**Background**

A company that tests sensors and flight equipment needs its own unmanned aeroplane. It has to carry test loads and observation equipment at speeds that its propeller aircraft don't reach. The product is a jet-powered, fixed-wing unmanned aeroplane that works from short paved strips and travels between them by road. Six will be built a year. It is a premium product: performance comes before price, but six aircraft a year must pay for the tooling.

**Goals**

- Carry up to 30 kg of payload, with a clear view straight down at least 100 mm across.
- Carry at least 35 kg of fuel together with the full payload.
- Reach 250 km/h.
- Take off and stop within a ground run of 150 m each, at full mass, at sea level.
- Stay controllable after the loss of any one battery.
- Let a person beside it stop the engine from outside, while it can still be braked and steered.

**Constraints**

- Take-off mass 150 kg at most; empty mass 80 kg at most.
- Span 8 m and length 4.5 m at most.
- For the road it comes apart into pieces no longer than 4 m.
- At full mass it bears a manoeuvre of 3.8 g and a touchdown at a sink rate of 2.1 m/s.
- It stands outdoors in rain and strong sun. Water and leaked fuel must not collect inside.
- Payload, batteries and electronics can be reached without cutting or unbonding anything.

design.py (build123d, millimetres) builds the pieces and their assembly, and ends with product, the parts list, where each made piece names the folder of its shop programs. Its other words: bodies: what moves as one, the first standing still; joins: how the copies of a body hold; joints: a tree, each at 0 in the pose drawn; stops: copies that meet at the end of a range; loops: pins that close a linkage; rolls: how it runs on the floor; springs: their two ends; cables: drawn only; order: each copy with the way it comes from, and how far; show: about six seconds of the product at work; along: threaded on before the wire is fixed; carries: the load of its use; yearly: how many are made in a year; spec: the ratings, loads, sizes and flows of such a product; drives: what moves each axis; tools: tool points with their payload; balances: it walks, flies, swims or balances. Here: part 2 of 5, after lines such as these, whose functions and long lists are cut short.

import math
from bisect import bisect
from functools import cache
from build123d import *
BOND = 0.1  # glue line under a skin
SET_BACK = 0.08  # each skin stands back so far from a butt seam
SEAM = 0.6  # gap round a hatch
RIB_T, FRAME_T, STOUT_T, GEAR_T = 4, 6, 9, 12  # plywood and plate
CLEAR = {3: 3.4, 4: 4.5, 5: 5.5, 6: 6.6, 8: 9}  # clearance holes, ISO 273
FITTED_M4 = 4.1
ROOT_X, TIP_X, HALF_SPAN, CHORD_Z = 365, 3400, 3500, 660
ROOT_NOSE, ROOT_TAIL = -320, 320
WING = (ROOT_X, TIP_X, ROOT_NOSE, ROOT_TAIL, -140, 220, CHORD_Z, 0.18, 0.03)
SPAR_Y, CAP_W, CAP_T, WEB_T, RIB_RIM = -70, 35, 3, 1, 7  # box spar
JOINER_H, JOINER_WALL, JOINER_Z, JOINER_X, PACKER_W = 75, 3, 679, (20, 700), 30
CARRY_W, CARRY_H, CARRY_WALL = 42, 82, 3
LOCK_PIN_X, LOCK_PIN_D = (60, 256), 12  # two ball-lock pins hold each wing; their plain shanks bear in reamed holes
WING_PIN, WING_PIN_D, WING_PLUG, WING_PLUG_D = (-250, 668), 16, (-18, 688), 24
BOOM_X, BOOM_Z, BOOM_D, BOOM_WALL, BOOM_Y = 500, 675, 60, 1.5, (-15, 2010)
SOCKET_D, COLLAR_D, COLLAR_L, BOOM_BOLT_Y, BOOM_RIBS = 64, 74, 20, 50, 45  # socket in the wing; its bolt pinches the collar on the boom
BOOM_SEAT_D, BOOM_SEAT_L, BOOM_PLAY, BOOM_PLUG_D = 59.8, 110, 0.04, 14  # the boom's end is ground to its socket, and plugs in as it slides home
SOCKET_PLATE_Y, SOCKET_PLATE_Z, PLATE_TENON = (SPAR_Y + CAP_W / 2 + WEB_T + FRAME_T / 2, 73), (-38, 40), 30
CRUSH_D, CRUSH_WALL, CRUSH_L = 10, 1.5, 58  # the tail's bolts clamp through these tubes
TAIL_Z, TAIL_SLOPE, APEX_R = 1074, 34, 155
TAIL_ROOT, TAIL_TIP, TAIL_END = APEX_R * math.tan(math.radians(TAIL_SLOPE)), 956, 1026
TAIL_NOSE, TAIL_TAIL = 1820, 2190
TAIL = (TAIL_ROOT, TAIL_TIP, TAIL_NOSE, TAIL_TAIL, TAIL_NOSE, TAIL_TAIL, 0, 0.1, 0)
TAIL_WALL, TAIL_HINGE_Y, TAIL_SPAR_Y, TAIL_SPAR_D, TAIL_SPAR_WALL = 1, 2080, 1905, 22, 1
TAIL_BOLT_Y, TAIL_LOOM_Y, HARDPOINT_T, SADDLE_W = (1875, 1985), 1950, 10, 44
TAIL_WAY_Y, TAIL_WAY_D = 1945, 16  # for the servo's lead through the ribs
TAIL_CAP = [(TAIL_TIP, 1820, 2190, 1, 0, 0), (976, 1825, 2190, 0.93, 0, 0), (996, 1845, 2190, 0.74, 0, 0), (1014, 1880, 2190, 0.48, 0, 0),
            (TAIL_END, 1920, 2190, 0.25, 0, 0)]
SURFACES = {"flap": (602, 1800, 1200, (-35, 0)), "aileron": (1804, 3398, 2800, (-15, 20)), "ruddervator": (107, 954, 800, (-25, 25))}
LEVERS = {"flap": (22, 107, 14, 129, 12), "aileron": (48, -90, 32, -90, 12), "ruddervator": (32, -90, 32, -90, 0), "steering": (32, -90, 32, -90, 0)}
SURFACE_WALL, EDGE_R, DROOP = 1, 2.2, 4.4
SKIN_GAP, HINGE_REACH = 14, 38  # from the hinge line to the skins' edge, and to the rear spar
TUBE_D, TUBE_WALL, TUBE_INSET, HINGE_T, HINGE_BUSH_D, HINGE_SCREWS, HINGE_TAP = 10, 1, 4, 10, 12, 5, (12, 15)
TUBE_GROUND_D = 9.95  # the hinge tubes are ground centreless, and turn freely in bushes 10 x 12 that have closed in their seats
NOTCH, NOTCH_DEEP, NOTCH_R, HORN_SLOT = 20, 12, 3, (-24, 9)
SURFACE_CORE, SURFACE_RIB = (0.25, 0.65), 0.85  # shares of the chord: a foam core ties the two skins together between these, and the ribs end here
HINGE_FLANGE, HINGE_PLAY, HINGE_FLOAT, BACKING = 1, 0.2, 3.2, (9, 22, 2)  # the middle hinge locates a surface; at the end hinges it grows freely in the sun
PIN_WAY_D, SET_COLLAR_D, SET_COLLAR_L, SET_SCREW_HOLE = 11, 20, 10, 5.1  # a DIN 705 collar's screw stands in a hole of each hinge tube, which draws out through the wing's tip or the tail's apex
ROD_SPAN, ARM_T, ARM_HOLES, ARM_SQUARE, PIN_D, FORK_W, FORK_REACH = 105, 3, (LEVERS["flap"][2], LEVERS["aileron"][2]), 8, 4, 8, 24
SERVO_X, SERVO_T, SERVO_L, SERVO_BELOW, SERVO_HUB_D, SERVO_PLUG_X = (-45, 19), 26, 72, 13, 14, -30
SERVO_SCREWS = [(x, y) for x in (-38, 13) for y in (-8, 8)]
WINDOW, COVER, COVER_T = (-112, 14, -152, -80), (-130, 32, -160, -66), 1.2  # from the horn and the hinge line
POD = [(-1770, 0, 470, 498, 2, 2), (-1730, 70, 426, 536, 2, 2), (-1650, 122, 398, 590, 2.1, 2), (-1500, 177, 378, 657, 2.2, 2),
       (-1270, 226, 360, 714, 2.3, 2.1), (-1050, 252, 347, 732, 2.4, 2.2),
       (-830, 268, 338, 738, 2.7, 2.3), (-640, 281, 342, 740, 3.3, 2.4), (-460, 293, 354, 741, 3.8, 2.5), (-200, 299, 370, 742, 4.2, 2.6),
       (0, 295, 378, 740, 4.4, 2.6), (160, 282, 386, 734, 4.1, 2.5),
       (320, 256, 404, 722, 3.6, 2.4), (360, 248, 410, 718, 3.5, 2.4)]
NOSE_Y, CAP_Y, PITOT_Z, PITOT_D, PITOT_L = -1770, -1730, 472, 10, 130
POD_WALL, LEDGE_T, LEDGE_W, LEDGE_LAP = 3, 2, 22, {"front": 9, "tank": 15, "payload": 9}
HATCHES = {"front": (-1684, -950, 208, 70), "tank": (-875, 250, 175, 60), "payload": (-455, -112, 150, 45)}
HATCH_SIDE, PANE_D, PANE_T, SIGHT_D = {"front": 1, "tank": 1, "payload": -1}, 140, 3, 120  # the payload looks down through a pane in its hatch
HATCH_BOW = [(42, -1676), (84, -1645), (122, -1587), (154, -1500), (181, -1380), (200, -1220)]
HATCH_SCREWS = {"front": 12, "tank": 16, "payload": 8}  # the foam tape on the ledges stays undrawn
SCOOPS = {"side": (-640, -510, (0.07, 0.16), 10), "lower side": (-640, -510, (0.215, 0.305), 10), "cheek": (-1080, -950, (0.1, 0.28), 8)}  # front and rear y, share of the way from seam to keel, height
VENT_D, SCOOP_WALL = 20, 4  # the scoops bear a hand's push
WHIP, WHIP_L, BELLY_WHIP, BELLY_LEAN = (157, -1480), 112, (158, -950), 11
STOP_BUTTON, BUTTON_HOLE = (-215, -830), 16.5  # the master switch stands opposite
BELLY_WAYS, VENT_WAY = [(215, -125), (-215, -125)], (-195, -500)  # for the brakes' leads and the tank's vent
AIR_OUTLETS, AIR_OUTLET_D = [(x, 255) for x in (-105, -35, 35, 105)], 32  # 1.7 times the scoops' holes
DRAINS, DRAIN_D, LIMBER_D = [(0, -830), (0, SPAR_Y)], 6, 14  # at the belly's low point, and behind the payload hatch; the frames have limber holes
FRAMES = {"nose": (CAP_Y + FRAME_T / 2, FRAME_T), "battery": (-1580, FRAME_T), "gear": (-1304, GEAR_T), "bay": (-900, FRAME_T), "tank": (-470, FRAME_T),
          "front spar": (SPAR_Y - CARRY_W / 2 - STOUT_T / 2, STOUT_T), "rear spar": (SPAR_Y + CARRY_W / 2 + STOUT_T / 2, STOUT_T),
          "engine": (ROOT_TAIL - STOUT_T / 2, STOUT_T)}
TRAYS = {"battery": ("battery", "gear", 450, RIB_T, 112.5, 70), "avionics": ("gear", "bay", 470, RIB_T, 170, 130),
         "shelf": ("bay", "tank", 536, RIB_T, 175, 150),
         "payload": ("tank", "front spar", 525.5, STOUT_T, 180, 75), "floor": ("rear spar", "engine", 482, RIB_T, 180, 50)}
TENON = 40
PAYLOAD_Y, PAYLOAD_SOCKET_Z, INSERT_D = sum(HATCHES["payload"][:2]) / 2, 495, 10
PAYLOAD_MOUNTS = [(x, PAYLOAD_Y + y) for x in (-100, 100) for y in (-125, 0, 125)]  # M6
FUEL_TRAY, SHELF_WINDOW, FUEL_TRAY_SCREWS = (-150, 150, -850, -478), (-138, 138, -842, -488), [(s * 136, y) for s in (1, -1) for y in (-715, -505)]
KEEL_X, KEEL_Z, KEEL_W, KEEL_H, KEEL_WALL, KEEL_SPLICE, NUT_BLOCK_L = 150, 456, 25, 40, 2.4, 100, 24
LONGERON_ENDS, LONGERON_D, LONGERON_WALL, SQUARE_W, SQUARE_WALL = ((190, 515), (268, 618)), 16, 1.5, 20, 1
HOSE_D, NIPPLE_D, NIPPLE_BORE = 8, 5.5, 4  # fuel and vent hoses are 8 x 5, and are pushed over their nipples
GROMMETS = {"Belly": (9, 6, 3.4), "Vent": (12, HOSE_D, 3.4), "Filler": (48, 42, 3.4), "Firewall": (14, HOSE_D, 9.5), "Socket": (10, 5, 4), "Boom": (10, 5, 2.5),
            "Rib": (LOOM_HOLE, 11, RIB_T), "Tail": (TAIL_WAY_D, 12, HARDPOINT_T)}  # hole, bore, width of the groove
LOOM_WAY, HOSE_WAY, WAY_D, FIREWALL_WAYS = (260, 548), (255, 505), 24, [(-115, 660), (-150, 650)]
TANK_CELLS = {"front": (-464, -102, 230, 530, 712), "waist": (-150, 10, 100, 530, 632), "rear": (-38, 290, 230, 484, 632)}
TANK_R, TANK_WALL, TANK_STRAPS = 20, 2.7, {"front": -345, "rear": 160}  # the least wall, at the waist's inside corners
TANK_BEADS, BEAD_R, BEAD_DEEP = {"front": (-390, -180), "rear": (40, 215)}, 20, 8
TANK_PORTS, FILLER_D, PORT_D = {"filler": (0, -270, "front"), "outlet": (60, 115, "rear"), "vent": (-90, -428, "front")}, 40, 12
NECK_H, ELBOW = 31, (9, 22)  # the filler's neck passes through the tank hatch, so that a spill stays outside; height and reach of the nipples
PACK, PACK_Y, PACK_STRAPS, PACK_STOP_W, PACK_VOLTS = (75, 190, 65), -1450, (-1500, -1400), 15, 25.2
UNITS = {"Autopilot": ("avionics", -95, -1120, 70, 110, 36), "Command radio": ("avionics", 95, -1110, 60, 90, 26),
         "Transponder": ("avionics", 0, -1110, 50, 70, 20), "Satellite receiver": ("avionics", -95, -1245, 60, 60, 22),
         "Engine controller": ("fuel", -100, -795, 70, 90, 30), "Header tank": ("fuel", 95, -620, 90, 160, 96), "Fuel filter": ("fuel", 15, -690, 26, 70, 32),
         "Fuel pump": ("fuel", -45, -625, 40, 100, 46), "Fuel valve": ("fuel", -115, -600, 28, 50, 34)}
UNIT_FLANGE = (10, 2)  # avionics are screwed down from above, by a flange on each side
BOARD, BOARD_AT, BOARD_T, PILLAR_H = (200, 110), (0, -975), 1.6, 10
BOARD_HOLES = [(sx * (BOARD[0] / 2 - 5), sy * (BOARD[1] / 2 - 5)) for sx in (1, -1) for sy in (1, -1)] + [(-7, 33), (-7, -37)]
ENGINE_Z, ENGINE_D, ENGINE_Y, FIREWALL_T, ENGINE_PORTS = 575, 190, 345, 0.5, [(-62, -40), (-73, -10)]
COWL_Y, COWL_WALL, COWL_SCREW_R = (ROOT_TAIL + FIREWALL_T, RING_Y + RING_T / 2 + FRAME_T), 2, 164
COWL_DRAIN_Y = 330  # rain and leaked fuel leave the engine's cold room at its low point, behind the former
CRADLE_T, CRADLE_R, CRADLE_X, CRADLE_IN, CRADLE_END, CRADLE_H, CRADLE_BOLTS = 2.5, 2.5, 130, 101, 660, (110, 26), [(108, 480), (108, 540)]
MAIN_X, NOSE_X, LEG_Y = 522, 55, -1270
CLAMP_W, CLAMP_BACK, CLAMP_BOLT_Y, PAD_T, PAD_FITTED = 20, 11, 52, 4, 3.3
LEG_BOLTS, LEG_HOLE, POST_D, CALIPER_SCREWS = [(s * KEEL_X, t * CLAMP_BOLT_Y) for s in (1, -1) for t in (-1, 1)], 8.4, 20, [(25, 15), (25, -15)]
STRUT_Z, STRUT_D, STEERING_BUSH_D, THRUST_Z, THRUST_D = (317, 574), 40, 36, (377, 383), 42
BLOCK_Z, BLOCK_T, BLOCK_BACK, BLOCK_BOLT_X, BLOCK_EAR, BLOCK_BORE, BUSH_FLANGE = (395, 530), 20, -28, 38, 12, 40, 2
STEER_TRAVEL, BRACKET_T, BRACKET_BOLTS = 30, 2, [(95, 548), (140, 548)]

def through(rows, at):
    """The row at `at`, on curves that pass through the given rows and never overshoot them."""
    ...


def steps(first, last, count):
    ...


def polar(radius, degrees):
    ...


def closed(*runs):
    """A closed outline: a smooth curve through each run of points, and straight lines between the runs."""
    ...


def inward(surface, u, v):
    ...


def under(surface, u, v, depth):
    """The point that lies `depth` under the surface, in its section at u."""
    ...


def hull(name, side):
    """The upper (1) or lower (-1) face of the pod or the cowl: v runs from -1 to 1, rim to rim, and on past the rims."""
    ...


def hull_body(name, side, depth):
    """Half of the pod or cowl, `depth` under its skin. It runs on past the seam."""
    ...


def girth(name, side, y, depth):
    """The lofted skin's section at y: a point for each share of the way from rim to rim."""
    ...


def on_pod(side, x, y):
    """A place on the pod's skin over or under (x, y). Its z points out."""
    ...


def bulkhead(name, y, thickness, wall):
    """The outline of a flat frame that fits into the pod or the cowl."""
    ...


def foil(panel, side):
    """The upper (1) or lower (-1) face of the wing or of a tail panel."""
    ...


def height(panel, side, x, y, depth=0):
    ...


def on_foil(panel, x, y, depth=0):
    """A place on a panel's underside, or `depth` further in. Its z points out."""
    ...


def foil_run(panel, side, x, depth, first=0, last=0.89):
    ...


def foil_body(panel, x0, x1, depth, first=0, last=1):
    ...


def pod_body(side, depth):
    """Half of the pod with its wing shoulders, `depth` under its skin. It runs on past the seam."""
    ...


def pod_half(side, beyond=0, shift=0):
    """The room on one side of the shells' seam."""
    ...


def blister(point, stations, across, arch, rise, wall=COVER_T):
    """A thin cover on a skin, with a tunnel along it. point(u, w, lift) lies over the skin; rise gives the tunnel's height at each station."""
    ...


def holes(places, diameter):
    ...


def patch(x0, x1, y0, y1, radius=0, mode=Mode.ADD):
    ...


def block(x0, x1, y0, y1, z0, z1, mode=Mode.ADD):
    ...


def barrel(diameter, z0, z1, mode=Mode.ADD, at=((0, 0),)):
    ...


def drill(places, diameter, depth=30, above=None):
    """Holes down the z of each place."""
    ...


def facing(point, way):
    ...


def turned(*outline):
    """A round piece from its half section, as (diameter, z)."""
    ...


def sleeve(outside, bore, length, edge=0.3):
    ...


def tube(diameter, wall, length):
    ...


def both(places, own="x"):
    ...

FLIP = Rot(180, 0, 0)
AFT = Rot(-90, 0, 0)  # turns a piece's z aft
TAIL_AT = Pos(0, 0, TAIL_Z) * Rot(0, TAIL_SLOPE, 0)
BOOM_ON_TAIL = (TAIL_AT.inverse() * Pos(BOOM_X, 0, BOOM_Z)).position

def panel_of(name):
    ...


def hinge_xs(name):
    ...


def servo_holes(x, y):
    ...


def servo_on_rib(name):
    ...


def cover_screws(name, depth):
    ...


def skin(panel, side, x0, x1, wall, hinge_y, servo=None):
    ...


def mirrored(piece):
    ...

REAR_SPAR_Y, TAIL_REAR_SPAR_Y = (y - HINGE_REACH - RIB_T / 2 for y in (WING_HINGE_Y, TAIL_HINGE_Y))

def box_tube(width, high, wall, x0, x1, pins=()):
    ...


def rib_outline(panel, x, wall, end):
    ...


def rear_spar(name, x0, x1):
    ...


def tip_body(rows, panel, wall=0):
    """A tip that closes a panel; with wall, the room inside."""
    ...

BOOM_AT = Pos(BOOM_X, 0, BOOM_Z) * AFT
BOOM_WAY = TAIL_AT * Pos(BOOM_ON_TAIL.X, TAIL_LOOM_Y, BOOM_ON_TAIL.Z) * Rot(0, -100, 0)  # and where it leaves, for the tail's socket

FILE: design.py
def make_socket_plate():
    with BuildPart() as part:
        with BuildSketch():
            patch(RIB_T / 2 - BOOM_RIBS, BOOM_RIBS - RIB_T / 2, *SOCKET_PLATE_Z)
            Rectangle(2 * BOOM_RIBS + RIB_T, PLATE_TENON)
            holes([(0, 0)], SOCKET_D + BOND)
        extrude(amount=FRAME_T / 2, both=True)
    return part.part


def boom_holes():
    """On the left boom: place, diameter, how far it goes in and out."""
    on_boom = (BOOM_AT * Pos(0, 0, BOOM_Y[0])).inverse()
    seat = lambda y: on_boom * TAIL_AT * Pos(BOOM_ON_TAIL.X, y, BOOM_ON_TAIL.Z)
    return [(on_boom * facing((BOOM_X, BOOM_BOLT_Y, BOOM_Z), (1, 0, 0)), 6.1, 40, 40),
            *((seat(y) * turn, d, 0, 40) for y in TAIL_BOLT_Y for turn, d in ((Location(), CLEAR[6]), (FLIP, CRUSH_D + BOND))),
            (on_boom * BOOM_WAY, GROMMETS["Boom"][0], 0, 40),
            (on_boom * facing((BOOM_X, 1800, BOOM_Z), (0, 0, -1)), DRAIN_D, 0, 40)]  # drain, where the boom bends little


def make_boom_left():
    with BuildPart() as part:
        bore, length = BOOM_D - 2 * BOOM_WALL, BOOM_Y[1] - BOOM_Y[0]
        add(turned((bore, 0), (BOOM_SEAT_D, 0), (BOOM_SEAT_D, BOOM_SEAT_L), (BOOM_D, BOOM_SEAT_L), (BOOM_D, length), (bore, length)))
        for place, diameter, depth, above in boom_holes():
            drill([place], diameter, depth, above)
    return part.part


def make_boom_right():
    return mirrored(make_boom_left())


def plug_disc(bore):
    with BuildPart() as part:
        with BuildSketch():
            Circle(bore / 2 - BOND)
            holes([(0, 0)], BOOM_PLUG_D + BOND)
        extrude(amount=RIB_T)
    return part.part


def make_boom_disc():
    return plug_disc(BOOM_D - 2 * BOOM_WALL)


def make_socket_disc():
    return plug_disc(BOOM_D - 2)


def make_crush_tube():
    return tube(CRUSH_D, CRUSH_WALL, CRUSH_L)


def make_boom_cap():
    spigot = BOOM_D - 2 * BOOM_WALL - 2 * BOND
    with BuildPart() as part:
        with BuildSketch(Plane.XZ):
            Ellipse(BOOM_D / 2, 45)
            patch(0, BOOM_D, 0, 50, mode=Mode.INTERSECT)
            patch(0, spigot / 2, -15, 0)
            Ellipse(spigot / 2 - 1.5, 42, mode=Mode.SUBTRACT)
            patch(0, spigot / 2 - 1.5, -15, 0, mode=Mode.SUBTRACT)
        revolve(axis=Axis.Z)
    return part.part


TAIL_MIDDLE = (TAIL_ROOT + TAIL_TIP) / 2
TAIL_LOOM_X = BOOM_ON_TAIL.X - 70


def make_upper_tail_skin():
    return skin(TAIL, 1, TAIL_ROOT - TAIL_MIDDLE, TAIL_TIP - TAIL_MIDDLE, TAIL_WALL, TAIL_HINGE_Y)


TAIL_SKIN_HOLES = [*((BOOM_ON_TAIL.X, y, CLEAR[6]) for y in TAIL_BOLT_Y), (TAIL_LOOM_X, TAIL_LOOM_Y, BOOM_PLUG_D + 2 * BOND)]


@cache
def make_lower_tail_skin_left():
    with BuildPart() as part:
        add(skin(TAIL, -1, TAIL_ROOT, TAIL_TIP, TAIL_WALL, TAIL_HINGE_Y, "ruddervator"))
        for x, y, diameter in TAIL_SKIN_HOLES:
            drill([Pos(x, y, 0)], diameter)
    return part.part


def make_lower_tail_skin_right():
    return mirrored(make_lower_tail_skin_left())


def make_tail_spar():
    return tube(TAIL_SPAR_D, TAIL_SPAR_WALL, TAIL_TIP - TAIL_ROOT)


def make_tail_rear_spar():
    return rear_spar("ruddervator", TAIL_ROOT, TAIL_TIP)


def tail_rib(kind):
    with BuildPart() as part:
        with BuildSketch():
            add(rib_outline(TAIL, TAIL_ROOT, TAIL_WALL, TAIL_REAR_SPAR_Y - RIB_T / 2))
            holes([(TAIL_SPAR_Y, 0)], TAIL_SPAR_D + BOND)
            holes([(TAIL_NOSE + 30, 0)], 12)
            if kind == "servo":
                servo_holes(*servo_on_rib("ruddervator"))
            else:
                holes([(y, 0) for y in ((TAIL_WAY_Y, 2012) if kind == "hardpoint" else (TAIL_WAY_Y, 1978, 2010))], TAIL_WAY_D)
        extrude(amount=(HARDPOINT_T if kind == "hardpoint" else RIB_T) / 2, both=True)
        if kind == "hardpoint":
            drill([facing((y, 0, 0), (0, 1, 0)) for y in TAIL_BOLT_Y], 6)  # M6
    return part.part


def make_tail_rib():
    return tail_rib("plain")


def make_tail_servo_rib():
    return tail_rib("servo")


def make_tail_hardpoint():
    return tail_rib("hardpoint")


def make_tail_saddle():
    """Fills the room between a boom and its tail panel."""
    y0, y1 = TAIL_BOLT_Y[0] - 30, BOOM_Y[1]
    with BuildPart() as part:
        with BuildSketch(Plane.XY.offset(BOOM_ON_TAIL.Z + 16)):
            patch(-SADDLE_W / 2, SADDLE_W / 2, y0, y1, SADDLE_W / 2 - 4)
        extrude(amount=-BOOM_ON_TAIL.Z - 20)
        add(foil_body(TAIL, -SADDLE_W, SADDLE_W, -BOND), mode=Mode.SUBTRACT)
        drill([Pos(0, 0, BOOM_ON_TAIL.Z) * AFT], BOOM_D + BOND, 0, TAIL_TAIL)
        drill([Pos(0, y, 0) for y in TAIL_BOLT_Y], CLEAR[6], 60)
    return part.part


def make_tail_apex():
    def bow(depth, last, less):
        runs = [[Vector(0, p.Y, APEX_R + p.Z) for p in foil_run(TAIL, side, 0, depth, 0, last)] for side in (1, -1)]
        return Solid.revolve(Face(closed(runs[0], runs[1][::-1])).rotate(Axis.Y, less - TAIL_SLOPE), 2 * (TAIL_SLOPE - less), Axis.Y)

    ends = [Rot(0, s * TAIL_SLOPE, 0) * facing((0, TAIL_SPAR_Y, APEX_R), (s, 0, 0)) for s in (1, -1)]
    spigot = TAIL_SPAR_D - 2 * TAIL_SPAR_WALL - 2 * BOND
    with BuildPart() as part:
        add(bow(0, 1, 0))
        add(bow(1.6, 0.97, 1.5), mode=Mode.SUBTRACT)
        with Locations(*[end * Pos(0, 0, 24) for end in ends]):
            Cylinder(spigot / 2, 52)
        drill(ends, spigot - 4, 8, 60)
        drill([Pos(0, TAIL_HINGE_Y - TAIL_SPAR_Y, 0) * end for end in ends], PIN_WAY_D, 80, 2)
        drill([Rot(0, s * (TAIL_SLOPE - 3), 0) * facing((0, 1931, APEX_R), (0, 0, -1)) for s in (1, -1)], DRAIN_D, 0, 40)
    return part.part


def make_tail_tip():
    with BuildPart() as part:
        add(tip_body(TAIL_CAP, TAIL))
        add(tip_body(TAIL_CAP, TAIL, 1.4), mode=Mode.SUBTRACT)
        drill([facing((TAIL_TIP, y, 0), (1, 0, 0)) for y in (TAIL_SPAR_Y, 1945, 2010)], 16, 4)
        drill([Pos(TAIL_END - 14, 2000, 0)], DRAIN_D)  # right through, as the tip serves both sides
    return part.part


# Control surfaces: a round nose on the hinge line, and flat faces that run to the tail edge
def surface_size(name, x):
    panel, _, y = panel_of(name)
    first, last = SURFACES[name][:2]
    r0, r1 = (round((height(panel, 1, at, y) - height(panel, -1, at, y)) / 2 - 0.6, 1) for at in (first, last))
    return r0 + (r1 - r0) * (x - first) / (last - first), foil(panel, 1)(x, 1).Y - y - EDGE_R


def surface_edges(name, x, depth, spot):
    """Half of the section, from the nose to the tail edge."""
    radius, chord = surface_size(name, x)
    turn = 90 - math.degrees(math.asin((radius - EDGE_R) / chord))
    nose = [spot(*polar(radius - depth, a)) for a in steps(180, turn, 3)]
    tail = [spot(chord + y, z) for y, z in (polar(EDGE_R - depth, a) for a in steps(turn, 0, 3))]
    return [Edge.make_three_point_arc(*nose), Edge.make_line(nose[-1], tail[0]), Edge.make_three_point_arc(*tail)]


def surface_notches(name):
    first, last, horn = SURFACES[name][:3]
    with BuildSketch() as plan:
        for x0, x1 in ((first - 10, first + NOTCH), (horn + HORN_SLOT[0], horn + HORN_SLOT[1]), (last - NOTCH, last + 10)):
            patch(x0, x1, -45, NOTCH_DEEP, NOTCH_R)
    return plan.sketch


@cache
def surface_skin(name):
    sections = []
    for x in SURFACES[name][:2]:
        outer, inner = (surface_edges(name, x, depth, lambda y, z: (x, y, z)) for depth in (0, SURFACE_WALL))
        sections.append(Wire([*outer, Edge.make_line(outer[-1] @ 1, inner[-1] @ 1), *inner[::-1], Edge.make_line(inner[0] @ 0, outer[0] @ 0)]))
    with BuildPart() as part:
        add(Solid.make_loft(sections, ruled=True))
        split(bisect_by=Plane.XY.offset(SET_BACK))
        extrude(surface_notches(name), amount=50, both=True, mode=Mode.SUBTRACT)
    return part.part


def make_flap_skin_a():
    return surface_skin("flap")


def make_flap_skin_b():
    return mirrored(surface_skin("flap"))


def make_aileron_skin_a():
    return surface_skin("aileron")


def make_aileron_skin_b():
    return mirrored(surface_skin("aileron"))


def make_ruddervator_skin_a():
    return surface_skin("ruddervator")


def make_ruddervator_skin_b():
    return mirrored(surface_skin("ruddervator"))


def surface_outline(name, x):
    halves = [edge for s in (1, -1) for edge in surface_edges(name, x, SURFACE_WALL + BOND, lambda y, z: (y, s * z, 0))]
    with BuildSketch() as outline:
        add(Face(Wire(halves)))
        patch(-50, SURFACE_RIB * surface_size(name, x)[1], -50, 50, mode=Mode.INTERSECT)
        radius, chord = surface_size(name, x)
        holes([(y, s * (radius - SURFACE_WALL - BOND - y * (radius - EDGE_R) / chord)) for y in (0, 0.67 * chord) for s in (1, -1)], 4)  # water passes here
    return outline.sketch


def surface_rib_xs(name):
    first, last = SURFACES[name][:2]
    return first + NOTCH + RIB_T / 2, last - NOTCH - RIB_T / 2, hinge_xs(name)[1] - HINGE_T / 2 - HINGE_PLAY - RIB_T / 2


def end_rib(name, end):
    x = surface_rib_xs(name)[end]
    radius, chord = surface_size(name, x)
    with BuildPart() as part:
        with BuildSketch():
            add(surface_outline(name, x + RIB_T / 2))
            holes([(0, 0)], TUBE_D + 2 * BOND)
            if radius > 20:
                holes([(round(0.3 * chord), 0)], round(0.8 * radius))
        extrude(amount=RIB_T / 2, both=True)
    return part.part


def make_flap_inner_rib():
    return end_rib("flap", 0)


def make_flap_outer_rib():
    return end_rib("flap", 1)


def make_aileron_inner_rib():
    return end_rib("aileron", 0)


def make_aileron_outer_rib():
    return end_rib("aileron", 1)


def make_flap_middle_rib():
    return end_rib("flap", 2)


def make_aileron_middle_rib():
    return end_rib("aileron", 2)


def make_ruddervator_rib():
    return end_rib("ruddervator", 0)


def wedge(name, end):
    """A foam core's plan, and its upper face as height at the origin and rise along x and y."""
    inner, outer, middle = surface_rib_xs(name)
    x0, x1 = (SURFACES[name][2] + ARM_T / 2, outer - RIB_T / 2) if end else (inner + RIB_T / 2, middle - RIB_T / 2)
    plan = [(x, SURFACE_CORE[k] * surface_size(name, x)[1]) for x, k in ((x0 + BOND, 0), (x1 - BOND, 0), (x1 - BOND, 1), (x0 + BOND, 1))]

    def room(x, y):
        radius, chord = surface_size(name, x)
        lean = math.asin((radius - EDGE_R) / chord)
        return (radius - SURFACE_WALL - BOND / 2 - y * math.sin(lean)) / math.cos(lean)

    xm, ym = (sum(p[k] for p in plan) / 4 for k in (0, 1))
    along, aft = room(xm + 0.5, ym) - room(xm - 0.5, ym), room(xm, ym + 0.5) - room(xm, ym - 0.5)
    return plan, (min(room(x, y) - along * x - aft * y for x, y in plan), along, aft)


def surface_core(name, end):
    plan, (high, along, aft) = wedge(name, end)
    with BuildPart() as part:
        with BuildSketch():
            Polygon(*plan, align=None)
        extrude(amount=40, both=True)
        for s in (1, -1):
            split(bisect_by=Plane((0, 0, s * high), z_dir=(along, aft, -s)))
    return part.part


def make_flap_inner_core():
    return surface_core("flap", 0)


def make_flap_outer_core():
    return surface_core("flap", 1)


def make_aileron_inner_core():
    return surface_core("aileron", 0)


def make_aileron_outer_core():
    return surface_core("aileron", 1)


def make_ruddervator_inner_core():
    return surface_core("ruddervator", 0)


def make_ruddervator_outer_core():
    return surface_core("ruddervator", 1)


def droop(name):
    return 0 if name == "ruddervator" else DROOP


def horn(name):
    x, (radius, angle) = SURFACES[name][2], LEVERS[name][:2]
    with BuildPart() as part:
        with BuildSketch():
            add(surface_outline(name, x + ARM_T / 2), rotation=-droop(name))
            patch(-50, 4, -50, 50, mode=Mode.SUBTRACT)
            Circle(9)
            with Locations(polar(radius / 2, angle)):
                SlotCenterToCenter(radius, 11, rotation=angle)
            holes([(0, 0)], TUBE_D)
            holes([polar(radius, angle)], PIN_D)
        extrude(amount=ARM_T / 2, both=True)
    return part.part


def make_flap_horn():
    return horn("flap")


def make_aileron_horn():
    return horn("aileron")


def make_ruddervator_horn():
    return horn("ruddervator")


def tube_length(name):
    return SURFACES[name][1] - SURFACES[name][0] - 2 * TUBE_INSET


def tube_hole(name):
    first, _, horn_x = SURFACES[name][:3]
    return facing((0, 0, horn_x - (ARM_T + SET_COLLAR_L) / 2 - first - TUBE_INSET), (1, 0, 0))


def hinge_tube(name):
    with BuildPart() as part:
        add(tube(TUBE_GROUND_D, TUBE_WALL - (TUBE_D - TUBE_GROUND_D) / 2, tube_length(name)))
        drill([tube_hole(name)], SET_SCREW_HOLE, 0, TUBE_D)
    return part.part


def make_flap_tube():
    return hinge_tube("flap")


def make_aileron_tube():
    return hinge_tube("aileron")


def make_ruddervator_tube():
    return hinge_tube("ruddervator")


def make_set_collar():
    with BuildPart() as part:
        add(sleeve(SET_COLLAR_D, TUBE_D + 0.05, SET_COLLAR_L))
        drill([facing((0, 0, SET_COLLAR_L / 2), (1, 0, 0))], 5, 0, SET_COLLAR_D)
    return part.part


def make_hinge_bracket():
    with BuildPart() as part:
        with BuildSketch():
            with BuildLine():
                Polyline((0, 8.5), (-HINGE_REACH, 10.5), (-HINGE_REACH, -10.5), (0, -8.5))
                ThreePointArc((0, -8.5), (8.5, 0), (0, 8.5))
            make_face()
            holes([(0, 0)], HINGE_BUSH_D)
        extrude(amount=HINGE_T / 2, both=True)
        for y in (-HINGE_SCREWS, HINGE_SCREWS):
            add(tapped(4, *HINGE_TAP).moved(facing((-HINGE_REACH, y, 0), (-1, 0, 0))), mode=Mode.SUBTRACT)
    return part.part


PITCH = {3: 0.5, 4: 0.7, 5: 0.8, 6: 1, 8: 1.25, 12: 1.75, 16: 1}


def tapped(d, thread, depth):
    """The room of a blind tapped hole, from z = 0 down."""
    core = d - PITCH[d]
    return turned((0, 1), (d, 1), (d, -thread), (core, -thread), (core, -depth), (0, -depth - 0.3 * core))


def flanged_bush(bore, outside, length, flange, thick):
    return turned((bore, -thick), (flange, -thick), (flange, 0), (outside, 0), (outside, length - 0.4), (outside - 0.8, length), (bore, length))


def make_hinge_bush():
    return flanged_bush(TUBE_D + 0.12, HINGE_BUSH_D + 0.08, HINGE_T, 17, HINGE_FLANGE)


def make_hinge_backing():
    """Spreads the pull of a hinge's screws over the rear spar."""
    with BuildPart() as part:
        with BuildSketch():
            RectangleRounded(*BACKING[:2], 1.5)
            holes([(0, -HINGE_SCREWS), (0, HINGE_SCREWS)], CLEAR[4])
        extrude(amount=BACKING[2])
    return part.part


@cache
def servo_cover(name):
    """An access cover; where the arm stands out of the panel it carries the fairing."""
    panel, _, y = panel_of(name)
    x = SURFACES[name][2]
    point = lambda at_y, at_x, lift: Vector(at_x, at_y, height(panel, -1, at_x, at_y) - lift)
    stations, span = steps(y + COVER[2], y + COVER[3], 7), (x + COVER[0], x + COVER[1])
    with BuildPart() as part:
        if name == "flap":
            add(Solid.make_loft([closed([point(u, w, BOND) for w in steps(*span, 4)], [point(u, w, BOND + COVER_T) for w in steps(*span[::-1], 4)])
                                 for u in stations]))
        else:
            add(blister(point, stations, span, (x - 14, x + 14), (1, 13, 22, 26, 27, 27, 26)))
        drill(cover_screws(name, 0), CLEAR[4], 5)
        if panel == WING:
            drill([on_foil(panel, x - 102, y - 144)], DRAIN_D, 5)  # drain; the tail's cover drains through its fairing
    return part.part


def make_flap_cover_left():
    return servo_cover("flap")


def make_flap_cover_right():
    return mirrored(servo_cover("flap"))


def make_aileron_cover_left():
    return servo_cover("aileron")


def make_aileron_cover_right():
    return mirrored(servo_cover("aileron"))


def make_ruddervator_cover_left():
    return servo_cover("ruddervator")


def make_ruddervator_cover_right():
    return mirrored(servo_cover("ruddervator"))


def make_servo():
    with BuildPart() as part:
        with BuildSketch():
            patch(*SERVO_X, -SERVO_T / 2, SERVO_T / 2, 3)
        extrude(amount=-SERVO_L)
        barrel(10, -SERVO_L - 8, -SERVO_L, at=[(SERVO_PLUG_X, 0)])  # keyed socket
        barrel(8.06, -15, 0, Mode.SUBTRACT)
        barrel(4, -9, 0, Mode.SUBTRACT, SERVO_SCREWS)
    return part.part


OUTPUT_TOP, OUTPUT_END = SERVO_BELOW - ARM_T / 2, SERVO_BELOW + ARM_T / 2 - 0.2


def make_servo_output():
    with BuildPart() as part:
        barrel(SERVO_HUB_D, 0.2, OUTPUT_TOP)
        barrel(8, -14.8, 0.2)
        with BuildSketch(Plane.XY.offset(OUTPUT_TOP)):
            RectangleRounded(ARM_SQUARE - 0.04, ARM_SQUARE - 0.04, 0.5)
        extrude(amount=OUTPUT_END - OUTPUT_TOP)
        barrel(4, OUTPUT_END - 9, OUTPUT_END, Mode.SUBTRACT)
    return part.part


def lever(hub, pins, screws=()):
    """It is held by two fitted M4 screws, or sits on a square."""
    with BuildPart() as part:
        with BuildSketch():
            Circle(hub / 2)
            with Locations((pins[-1] / 2, 0)):
                SlotCenterToCenter(pins[-1], 11)
            holes([(r, 0) for r in pins], PIN_D)
            if screws:
                holes(screws, FITTED_M4)
            else:
                Rectangle(ARM_SQUARE, ARM_SQUARE, mode=Mode.SUBTRACT)
        extrude(amount=ARM_T / 2, both=True)
    return part.part


def make_servo_arm():
    return lever(19, ARM_HOLES)


def make_fork():
    with BuildPart() as part:
        block(-5, FORK_REACH - 6, -FORK_W / 2, FORK_W / 2, -FORK_W / 2, FORK_W / 2)
        chamfer(part.edges().filter_by(Axis.Z).group_by(Axis.X)[0], 2)
        with Locations(facing((FORK_REACH - 3, 0, 0), (1, 0, 0))):
            Cylinder(FORK_W / 2 - 0.25, 6)
        block(-6, FORK_REACH - 8, -5, 5, -ARM_T / 2 - 0.1, ARM_T / 2 + 0.1, Mode.SUBTRACT)
        barrel(PIN_D, -5, 5, Mode.SUBTRACT)
        drill([facing((FORK_REACH, 0, 0), (1, 0, 0))], 4, 9, 0)
    return part.part


def clevis_pin(d, grip, groove, clip):
    """Its head lies over z = 0; the groove takes a DIN 6799 clip."""
    shank, end = d - 0.05, -grip - 0.1
    return turned((0, 1.2), (1.6 * d, 1.2), (1.6 * d, 0), (shank, 0), (shank, end), (groove, end), (groove, end - clip - 0.05), (shank, end - clip - 0.05),
                  (shank, end - clip - 1), (shank - 0.6, end - clip - 1.3), (0, end - clip - 1.3))


def e_clip(groove, outside, thick):
    with BuildPart() as part:
        with BuildSketch():
            Circle(outside / 2)
            holes([(0, 0)], groove)
            patch(0, outside, -0.42 * groove, 0.42 * groove, mode=Mode.SUBTRACT)
        extrude(amount=thick)
    return part.part


def connector(rib, d=WING_PLUG_D):
    """Half of a keyed connector, for a wall of this thickness; its face lies at z = 0."""
    return turned((0, 0), (d, 0), (d, rib), (d + 8, rib), (d + 8, rib + 2), (0.75 * d, rib + 2), (2 * d / 3, 24), (0, 24))


# Pod
def hatch_plan(name, grow=0):
    y0, y1, half, radius = HATCHES[name]
    with BuildSketch() as plan:
        if name != "front":
            patch(-half, half, y0, y1, radius)
        else:
            bow = [*HATCH_BOW, (half, y1 - radius)]
            with BuildLine():
                add(Edge.make_spline([*((-x, y) for x, y in bow[::-1]), (0, y0), *bow], tangents=[(0, -1), (0, 1)], scale=False))
                FilletPolyline((half, y1 - radius), (half, y1), (-half, y1), (-half, y1 - radius), radius=radius - 1)
            make_face()
        if grow:
            offset(amount=grow)
    return plan.sketch


@cache
def hatch_screws(name):
    """Evenly spaced round the hatch, on its skin."""
    line, count = hatch_plan(name, -LEDGE_W / 2).wire(), HATCH_SCREWS[name]
    start = line.param_at_point(line.closest_points((0, HATCHES[name][0] - 500, 0))[0])
    spots = [line @ ((start + (k + 0.5) / count) % 1) for k in range(count)]
    return both([on_pod(HATCH_SIDE[name], round(p.X), round(p.Y)) for p in spots if p.X > 0])


def hull_layer(side, top, bottom, plan):
    with BuildPart() as part:
        extrude(plan, amount=800)
        add(hull_body("pod", side, top), mode=Mode.INTERSECT)
        add(hull_body("pod", side, bottom), mode=Mode.SUBTRACT)
    return max(part.solids(), key=lambda solid: solid.volume)


HATCH_HOLES = {"tank": (on_pod(1, *TANK_PORTS["filler"][:2]), GROMMETS["Filler"][0]), "payload": (on_pod(-1, 0, PAYLOAD_Y), SIGHT_D)}


def hatch(name):
    with BuildPart() as part:
        add(hull_layer(HATCH_SIDE[name], 0, POD_WALL, hatch_plan(name)))
        drill(hatch_screws(name), CLEAR[4], 10)
        if name in HATCH_HOLES:
            place, diameter = HATCH_HOLES[name]
            drill([Pos(place.position)], diameter, 15)
    return part.part


def make_front_hatch():
    return hatch("front")


def make_tank_hatch():
    return hatch("tank")


def make_payload_hatch():
    return hatch("payload")


def make_sensor_pane():
    return turned((0, 0), (PANE_D, 0), (PANE_D, PANE_T), (0, PANE_T))


def ledge(name):
    with BuildPart() as part:
        add(hull_layer(HATCH_SIDE[name], POD_WALL + BOND, POD_WALL + BOND + LEDGE_T, hatch_plan(name, LEDGE_LAP[name])))
        extrude(hatch_plan(name, -LEDGE_W), amount=800, mode=Mode.SUBTRACT)
        drill(hatch_screws(name), CLEAR[4], 10)
    return part.part


def make_front_ledge():
    return ledge("front")


def make_tank_ledge():
    return ledge("tank")


def make_payload_ledge():
    return ledge("payload")


def shell(side):
    with BuildPart() as part:
        add(pod_body(side, 0))
        add(pod_half(side, -SET_BACK, side * SET_BACK), mode=Mode.INTERSECT)
        add(pod_body(side, POD_WALL), mode=Mode.SUBTRACT)
    return part.part


SWITCHES_AT = STOP_BUTTON_AT, MASTER_SWITCH_AT = both([on_pod(1, *STOP_BUTTON)])


def make_upper_shell():
    with BuildPart() as part:
        add(shell(1))
        for name in ("front", "tank"):
            extrude(hatch_plan(name, SEAM), amount=800, mode=Mode.SUBTRACT)
        drill(SWITCHES_AT, BUTTON_HOLE, 10)
    return part.part


def on_flank(y, share, lift=0):
    """A point over the pod's lower left side, `share` of the way from the seam to the keel."""
    surface = hull("pod", -1)
    return under(surface, y, 1 - share, -lift)


WHIPS_AT = [*both([on_pod(-1, *WHIP)]), on_pod(-1, *BELLY_WHIP)]


def lower_shell_holes():
    """Place and diameter."""
    vents = []
    for y0, y1, (a, b), _ in SCOOPS.values():
        y, share = y0 + 0.35 * (y1 - y0), (a + b) / 2
        vents.append((facing(on_flank(y, share), -inward(hull("pod", -1), y, 1 - share)), VENT_D))
    posts = [(Pos(on_pod(-1, x, y).position) * FLIP, POST_D + 1) for x, y in LEG_BOLTS]
    return [*((place, d) for one, d in vents for place in both([one])), *posts, (Pos(0, LEG_Y, 362) * FLIP, THRUST_D + 2),
            *((place, CLEAR[6]) for place in WHIPS_AT), *((on_pod(-1, *way), GROMMETS["Belly"][0]) for way in BELLY_WAYS),
            (on_pod(-1, *VENT_WAY), GROMMETS["Vent"][0]), *((on_pod(-1, *spot), AIR_OUTLET_D) for spot in AIR_OUTLETS),
            *((on_pod(-1, *spot), DRAIN_D) for spot in DRAINS)]


def make_lower_shell():
    with BuildPart() as part:
        add(shell(-1))
        extrude(hatch_plan("payload", SEAM), amount=KEEL_Z, mode=Mode.SUBTRACT)
        bores = lower_shell_holes()
        for diameter in {d for _, d in bores}:
            drill([place for place, d in bores if d == diameter], diameter, 15)
    return part.part


@cache
def scoop(name):
    """An air inlet for the bays, open to the front."""
    y0, y1, (a, b), high = SCOOPS[name]
    rim = 0.12 * (b - a) + 0.015
    point, sill = lambda y, share, lift: on_flank(y, share, lift - BOND / 5), steps(a - rim / 2, b + rim / 2, 7)
    with BuildPart() as part:
        add(blister(point, steps(y0, y1, 6), (a - rim, b + rim), (a, b), [high * f for f in (1, 1, 0.88, 0.64, 0.34, 0.05)], SCOOP_WALL))
        add(Solid.make_loft([closed([point(y, w, 1.3 * BOND) for w in sill], [point(y, w, SCOOP_WALL - 0.5) for w in sill[::-1]])
                             for y in steps(y1 - 14, y1 - 0.5, 3)]))  # shuts its rear
    return part.part


def make_side_scoop_left():
    return scoop("side")


def make_side_scoop_right():
    return mirrored(scoop("side"))


def make_lower_side_scoop_left():
    return scoop("lower side")


def make_lower_side_scoop_right():
    return mirrored(scoop("lower side"))


def make_cheek_scoop_left():
    return scoop("cheek")


def make_cheek_scoop_right():
    return mirrored(scoop("cheek"))


def make_nose_cap():
    def dome(wall):
        sections, tip = [], NOSE_Y + wall
        for f in steps(1, 0.16, 8):
            y, centre = tip + (CAP_Y - tip) * (f * f - 0.16**2) / (1 - 0.16**2), Vector(0, 0, PITOT_Z)
            rims = [[hull("pod", side)(CAP_Y, v) for v in steps(-1, 1, 13)][::side] for side in (1, -1)]
            sections.append(closed(*[[centre + Vector(p.X, 0, p.Z - PITOT_Z) * f * (1 - wall / 30) + Vector(0, y, 0) for p in rim] for rim in rims]))
        return Solid.make_loft(sections)

    with BuildPart() as part:
        add(dome(0))
        add(dome(3.5), mode=Mode.SUBTRACT)
        with Locations(facing((0, NOSE_Y + 13, PITOT_Z), (0, 1, 0))):
            Cylinder(PITOT_D / 2 + 3, 24)
        drill([facing((0, NOSE_Y, PITOT_Z), (0, 1, 0))], PITOT_D + 2 * BOND)
    return part.part


PITOT_NIPPLES = [(-2.6, 0), (2.6, 0)]  # total and static pressure


def make_pitot_tube():
    with BuildPart() as part:
        add(turned((3, PITOT_L), (5, PITOT_L), (PITOT_D, PITOT_L - 12), (PITOT_D, 6), (20, 3), (20, 0), (PITOT_D, 0), (PITOT_D, -30), (0, -30),
                   (0, PITOT_L - 20), (3, PITOT_L - 20)))
        drill([facing((0, 0, PITOT_L - 50), way) for way in ((1, 0, 0), (0, 1, 0))], 1, PITOT_D)  # static holes
        barrel(3, -38, -30, at=PITOT_NIPPLES)
    return part.part


def aerial(lean):
    with BuildPart() as part:
        add(turned((0, -12), (6, -12), (6, 0), (16, 0), (16, 3), (12, 14), (0, 14)))
        add(turned((0, -4), (9, -4), (9, 22), (7, 26), (5, WHIP_L - 16), (3, WHIP_L - 14), (0, WHIP_L - 14)).moved(Pos(0, 0, 12) * Rot(lean, 0, 0)))
    return part.part


def make_stop_button():
    return turned((0, -34), (14, -34), (14, -16), (16, -16), (16, 0), (22, 0), (22, 2), (14, 2), (13, 5), (0, 5.5))


def make_master_switch():
    with BuildPart() as part:
        add(turned((0, -34), (14, -34), (14, -16), (16, -16), (16, 0), (20, 0), (20, 2), (18, 3), (0, 3)))
        block(-4, 4, -0.8, 0.8, -8, 3, Mode.SUBTRACT)  # for its key
    return part.part


LONGERON_Y = FRAMES["gear"][0] - GEAR_T / 2, FRAMES["rear spar"][0] + STOUT_T / 2
LONGERON_FOOT, LONGERON_HEAD = (Vector(x, y, z) for (x, z), y in zip(LONGERON_ENDS, LONGERON_Y))
LONGERON_RUN = LONGERON_HEAD - LONGERON_FOOT
KEEL_Y = FRAMES["tank"][0] - FRAME_T / 2, ROOT_TAIL
KEEL_FOOT = KEEL_Z - KEEL_H / 2
SQUARE_Z = KEEL_FOOT + KEEL_WALL + BOND + SQUARE_W / 2


def beam_holes(y, thickness):
    """Where keel beams and longerons pass through a frame."""
    for s in (1, -1):
        z, width, high = (KEEL_Z, KEEL_W, KEEL_H) if y > KEEL_Y[0] else (SQUARE_Z, SQUARE_W, SQUARE_W)
        with Locations((s * KEEL_X, z)):
            Rectangle(width + 2 * BOND, high + 2 * BOND, mode=Mode.SUBTRACT)
        if y < LONGERON_Y[1]:
            at, slant = LONGERON_FOOT + LONGERON_RUN * ((y - LONGERON_Y[0]) / LONGERON_RUN.Y), math.hypot(LONGERON_RUN.X, LONGERON_RUN.Z) / LONGERON_RUN.Y
            with Locations((s * at.X, at.Z)):
                SlotCenterToCenter(slant * thickness, LONGERON_D + 2 * BOND, rotation=math.degrees(math.atan2(LONGERON_RUN.Z, s * LONGERON_RUN.X)), mode=Mode.SUBTRACT)

def ways():
    return [(s * x, z) for x, z in (LOOM_WAY, HOSE_WAY) for s in (1, -1)]


BLOCK_BOLTS = [(s * BLOCK_BOLT_X, z) for z in BLOCK_Z for s in (1, -1)]
ENGINE_BOLTS = [(s * x, z) for x, z in CRADLE_BOLTS for s in (1, -1)]


def firewall_holes():
    holes(ENGINE_BOLTS, CLEAR[8])
    holes(FIREWALL_WAYS, GROMMETS["Firewall"][0])


def frame(name):
    y, thickness = FRAMES[name]
    cut = Mode.SUBTRACT
    with BuildPart() as part:
        with BuildSketch():
            add(bulkhead("pod", y, thickness, POD_WALL))
            if name == "nose":
                holes([(0, PITOT_Z)], 50)
            elif name == "battery":
                patch(-200, 200, 475, 800, mode=cut)
                patch(-50, 50, 410, 435, 12, cut)
            elif name == "gear":
                patch(-300, 300, 600, 800, mode=cut)
                for s in (1, -1):
                    patch(s * 160, s * 300, 535, 800, mode=cut)
                    patch(s * 62, s * 150, 485, 530, 15, cut)
                    patch(s * 62, s * 128, 405, 435, 12, cut)
                holes(BLOCK_BOLTS, CLEAR[6])
                holes(BRACKET_BOLTS, CLEAR[4])
            elif name == "bay":
                patch(-120, 120, 375, 455, 25, cut)
                patch(-165, 165, 485, 525, 15, cut)
                patch(-175, 175, 560, 675, 50, cut)
            elif name == "tank":
                patch(-115, 115, 390, 465, 25, cut)
                patch(-300, 300, 690, 800, mode=cut)
                patch(-200, 200, 560, 665, 40, cut)
                holes(ways(), WAY_D)
                holes([(0, PAYLOAD_SOCKET_Z)], WING_PLUG_D + BOND)
            elif name == "engine":
                firewall_holes()
                patch(-70, 70, 505, 690, 40, cut)
            else:
                half, floor = TANK_CELLS["waist"][2:4]
                patch(-half - 2, half + 2, floor - 0.5, 900, TANK_R, cut)
                patch(-235, 235, 702, 800, mode=cut)
                patch(-110, 110, 400, 455 if name == "rear spar" else 495, 25, cut)
                holes([(s * 180, 585) for s in (1, -1)], 70)
                holes(ways(), WAY_D)
                holes([(s * LOCK_PIN_X[1], JOINER_Z) for s in (1, -1)], LOCK_PIN_D + 0.2)
                if name == "rear spar":
                    for s in (1, -1):
                        patch(s * (KEEL_X - KEEL_W / 2 - BOND), s * (KEEL_X + KEEL_W / 2 + BOND), 300, KEEL_Z, mode=cut)  # the gear's front posts stand here
            if name not in ("nose", "battery"):
                beam_holes(y, thickness)
            if name not in ("nose", "front spar", "engine"):
                holes([(0, through(POD, y)[1] + POD_WALL)], LIMBER_D)
            for held, (front, rear, z, thick, _, tenon) in TRAYS.items():
                if name in (front, rear):
                    seat = z - thick / 2 - BOND  # a tenon bears on the floor of its slot, which is as high as the laser needs
                    for x in (tenon, -tenon):
                        patch(x - TENON / 2 - BOND, x + TENON / 2 + BOND, seat, seat + max(thick + 3 * BOND, 0.75 * thickness), mode=cut)
        extrude(amount=thickness / 2, both=True)
    return part.part


def make_nose_frame():
    return frame("nose")


def make_battery_frame():
    return frame("battery")


def make_nose_gear_frame():
    return frame("gear")


def make_bay_frame():
    return frame("bay")


def make_tank_frame():
    return frame("tank")


def make_front_spar_frame():
    return frame("front spar")


def make_rear_spar_frame():
    return frame("rear spar")


def make_engine_frame():
    return frame("engine")


def unit_screws(name):
    on, _, _, width, length, _ = UNITS[name]
    reach = (width + UNIT_FLANGE[0]) / 2 if on == "avionics" else width / 2 - 10
    return [(dx, s * (length / 2 - 10)) for s in (1, -1) for dx in ((0,) if reach < 20 else (-reach, reach))]


def unit_holes(on):
    return [(row[1] + dx, row[2] + dy) for name, row in UNITS.items() if row[0] == on for dx, dy in unit_screws(name)]


def tray(name):
    front, rear, _, thickness, half, tenon = TRAYS[name]
    (y0, t0), (y1, t1) = FRAMES[front], FRAMES[rear]
    cut = Mode.SUBTRACT
    with BuildPart() as part:
        with BuildSketch():
            patch(-half, half, y0 + t0 / 2, y1 - t1 / 2)
            for x in (tenon, -tenon):
                patch(x - TENON / 2, x + TENON / 2, y0 - t0 / 2, y1 + t1 / 2)
            if name == "avionics":
                holes(unit_holes(name), CLEAR[4])
                patch(-40, 40, y0, LEG_Y + 40, 10, cut)
                holes([(BOARD_AT[0] + x, BOARD_AT[1] + y) for x, y in BOARD_HOLES], CLEAR[3])
                holes([(120, -1210)], 60)
            elif name == "shelf":
                patch(*SHELF_WINDOW, 6, cut)
                with Locations(*FUEL_TRAY_SCREWS):
                    RectangleRounded(24, 24, 6)
                holes(FUEL_TRAY_SCREWS, CLEAR[4])
            elif name == "payload":
                holes(PAYLOAD_MOUNTS, INSERT_D + BOND)
            elif name == "floor":
                for s in (1, -1):
                    patch(s * 80, s * 200, TANK_CELLS["rear"][1] - 5, y1 + 10, mode=cut)
                    for a, b in ((-10, 130), (190, 255)):
                        patch(s * 20, s * 120, a, b, 12, cut)
        extrude(amount=thickness / 2, both=True)
    return part.part


def make_battery_tray():
    return tray("battery")


def make_avionics_tray():
    return tray("avionics")


def make_fuel_shelf():
    return tray("shelf")


def make_payload_tray():
    return tray("payload")


def make_tank_floor():
    return tray("floor")


def make_fuel_tray():
    with BuildPart() as part:
        with BuildSketch():
            patch(*FUEL_TRAY, 35)
            holes(unit_holes("fuel") + FUEL_TRAY_SCREWS, CLEAR[4])
            holes([(70, -790)], 80)
            holes([(-40, -525)], 60)
        extrude(amount=RIB_T)
    return part.part


def make_payload_insert():
    return sleeve(INSERT_D, 6, STOUT_T)


def make_longeron():
    return tube(LONGERON_D, LONGERON_WALL, round(LONGERON_RUN.length))


def make_lower_longeron():
    return box_tube(SQUARE_W, SQUARE_W, SQUARE_WALL, LONGERON_Y[0], KEEL_Y[0] + KEEL_SPLICE)


KEEL_HOLES = [Pos(s * CLAMP_BOLT_Y, 0, -KEEL_H / 2) * FLIP for s in (1, -1)]


def make_keel_beam():
    """Its x runs aft."""
    with BuildPart() as part:
        add(box_tube(KEEL_W, KEEL_H, KEEL_WALL, *KEEL_Y))
        drill(KEEL_HOLES, LEG_HOLE, 2 * KEEL_WALL, 1)
    return part.part


NUT_BLOCK = KEEL_W - 2 * (KEEL_WALL + BOND), KEEL_H - 2 * (KEEL_WALL + BOND)


def make_nut_block():
    """It fills a keel beam at each of the gear's bolts."""
    with BuildPart() as part:
        Box(NUT_BLOCK_L, *NUT_BLOCK)
        Hole(4)  # M8
    return part.part


def make_root_rib():
    with BuildPart() as part:
        with BuildSketch():
            add(rib_outline(WING, ROOT_X, POD_WALL, 240))
            patch(SPAR_Y - CARRY_W / 2 - BOND, SPAR_Y + CARRY_W / 2 + BOND, JOINER_Z - CARRY_H / 2 - BOND, JOINER_Z + CARRY_H / 2 + BOND, mode=Mode.SUBTRACT)
            holes([WING_PIN], WING_PIN_D + 2 * BOND)
            holes([WING_PLUG], WING_PLUG_D + BOND)
            holes([(-165, 678), (60, 677)], 56)
            holes([(140, 673)], 34)
        extrude(amount=STOUT_T / 2, both=True)
    return part.part


def make_firewall():
    with BuildPart() as part:
        with BuildSketch():
            add(bulkhead("pod", ROOT_TAIL, 1, 0))
            firewall_holes()
        extrude(amount=FIREWALL_T / 2, both=True)
    return part.part


# Fuel and equipment
def tank_body():
    cells = []
    for name, (y0, y1, half, z0, z1) in TANK_CELLS.items():
        with BuildPart() as cell:
            block(-half, half, y0, y1, z0, z1)
            fillet(cell.edges().filter_by(Axis.Y) if name == "waist" else cell.edges(), TANK_R)
            for y in TANK_BEADS.get(name, ()):
                with Locations((0, y, z1 + BEAD_R - BEAD_DEEP)):
                    Cylinder(BEAD_R, 2 * half, rotation=(0, 90, 0), mode=Mode.SUBTRACT)
        cells.append(cell.part)
    with BuildPart() as part:
        add(cells)
    return part.part


def tank_room():
    return offset(tank_body(), -TANK_WALL, kind=Kind.ARC, mode=Mode.PRIVATE)


FILLER_AT, OUTLET_AT, VENT_AT = (Pos(x, y, TANK_CELLS[cell][4]) for x, y, cell in TANK_PORTS.values())
TANK_HOLES = [(FILLER_AT, FILLER_D), (OUTLET_AT, PORT_D), (VENT_AT, PORT_D)]


def make_fuel_tank():
    with BuildPart() as part:
        add(tank_body())
        add(tank_room(), mode=Mode.SUBTRACT)
        for place, diameter in TANK_HOLES:
            drill([place], diameter, 10)
    return part.part


def make_filler_neck():
    return turned((34, -8), (FILLER_D - 0.2, -8), (FILLER_D - 0.2, 0), (60, 0), (60, 3), (42, 3), (42, NECK_H), (36, NECK_H), (36, 12), (34, 12))


def make_filler_cap():
    with BuildPart() as part:
        add(turned((0, NECK_H - 12), (36, NECK_H - 12), (36, NECK_H), (41, NECK_H), (41, NECK_H + 3), (39, NECK_H + 4), (0, NECK_H + 4)))
        block(-12, 12, -1.5, 1.5, NECK_H, NECK_H + 4, Mode.SUBTRACT)
    return part.part


NIPPLE_AT = facing((0, -ELBOW[1], ELBOW[0]), (0, -1, 0))


def tank_fitting(dip):
    """An elbow with its nipple toward -y, over a tube that reaches so far into the tank."""
    with BuildPart() as part:
        add(turned((0, -dip), (8, -dip), (8, -6), (PORT_D - 0.2, -6), (PORT_D - 0.2, 0), (26, 0), (26, 3), (12, 3), (12, ELBOW[0] + 5), (0, ELBOW[0] + 5)))
        with Locations(NIPPLE_AT * Pos(0, 0, -ELBOW[1] / 2)):
            Cylinder(NIPPLE_D / 2, ELBOW[1])
        barrel(5, -dip, ELBOW[0] + 3, Mode.SUBTRACT)
        drill([NIPPLE_AT], NIPPLE_BORE, ELBOW[1], 0)
    return part.part


TANK_FLOORS = {"front": "payload", "rear": "floor"}


def tank_strap(cell):
    _, _, half, z0, z1 = TANK_CELLS[cell]
    return strap(2 * half, z1 - z0 + TRAYS[TANK_FLOORS[cell]][3], TANK_R)


def strap(width, high, radius):
    with BuildPart() as part:
        with BuildSketch():
            RectangleRounded(width + 2.4, high + 2.4, radius + 1.2)
            RectangleRounded(width, high, radius, mode=Mode.SUBTRACT)
        extrude(amount=12.5, both=True)
        block(-16, 16, high / 2 + 0.6, high / 2 + 5, -15, 15)  # buckle
    return part.part


def make_battery():
    with BuildPart() as part:
        Box(*PACK, align=(Align.CENTER, Align.CENTER, Align.MIN))
        fillet(part.edges().filter_by(Axis.Y), 4)
        block(-8, 8, PACK[1] / 2, PACK[1] / 2 + 8, 44, 52)  # XT60 socket
    return part.part


def make_battery_stop():
    with BuildPart() as part:
        with BuildSketch():
            Rectangle(3 * PACK[0], PACK_STOP_W)
        extrude(amount=STOUT_T / 2, both=True)
    return part.part


def unit(name):
    """Bought equipment: a case, or a round body on a foot, with flanges or tapped holes in its base, and its sockets or nipples at the ends."""
    width, length, high = UNITS[name][3:]
    with BuildPart() as part:
        round_body = name in ("Header tank", "Fuel filter", "Fuel pump")
        with BuildSketch():
            RectangleRounded(width, length, 5)
        extrude(amount=10 if round_body else high)
        if round_body:
            with Locations(Pos(0, 0, high - width / 2) * AFT):
                Cylinder(width / 2 - 0.5, length - 6)
        else:
            chamfer(part.edges().group_by(Axis.Z)[-1], 2)
        with Locations(Pos(0, 0, port_z(name)) * AFT):
            Cylinder(NIPPLE_D / 2 if "Fuel" in name or round_body else 6, length + 16)
        flanged = UNITS[name][0] == "avionics"
        if flanged:
            with BuildSketch():
                RectangleRounded(width + 2 * UNIT_FLANGE[0], length, 5)
            extrude(amount=UNIT_FLANGE[1])
        barrel(CLEAR[4] if flanged else 4, 0, 8, Mode.SUBTRACT, unit_screws(name))
    return part.part


def port_z(name):
    width, _, high = UNITS[name][3:]
    return high - min(width, high) / 2


def make_power_board():
    with BuildPart() as part:
        with BuildSketch():
            RectangleRounded(*BOARD, 3)
            holes(BOARD_HOLES, 3.2)
        extrude(amount=BOARD_T)
    return part.part


def make_board_pillar():
    with BuildPart() as part:
        with BuildSketch():
            RegularPolygon(2.75, 6, major_radius=False)
            holes([(0, 0)], 3)
        extrude(amount=PILLAR_H)
    return part.part


# Engine bay
def cowl(side):
    with BuildPart() as part:
        add(hull_body("cowl", side, 0))
        block(-300, 300, COWL_Y[0] + SET_BACK, COWL_Y[1], ENGINE_Z + side * SET_BACK, ENGINE_Z + side * 300, Mode.INTERSECT)
        add(hull_body("cowl", side, COWL_WALL), mode=Mode.SUBTRACT)
    return part.part


def make_upper_cowl():
    return cowl(1)


def cowl_drain():
    return Pos(girth("cowl", -1, COWL_DRAIN_Y, 0)(0.5)) * FLIP


def make_lower_cowl():
    with BuildPart() as part:
        add(cowl(-1))
        drill([cowl_drain()], DRAIN_D, 15)
    return part.part


COWL_FORMER_Y, COWL_RING_Y = COWL_Y[0] + FRAME_T / 2, COWL_Y[1] - FRAME_T / 2
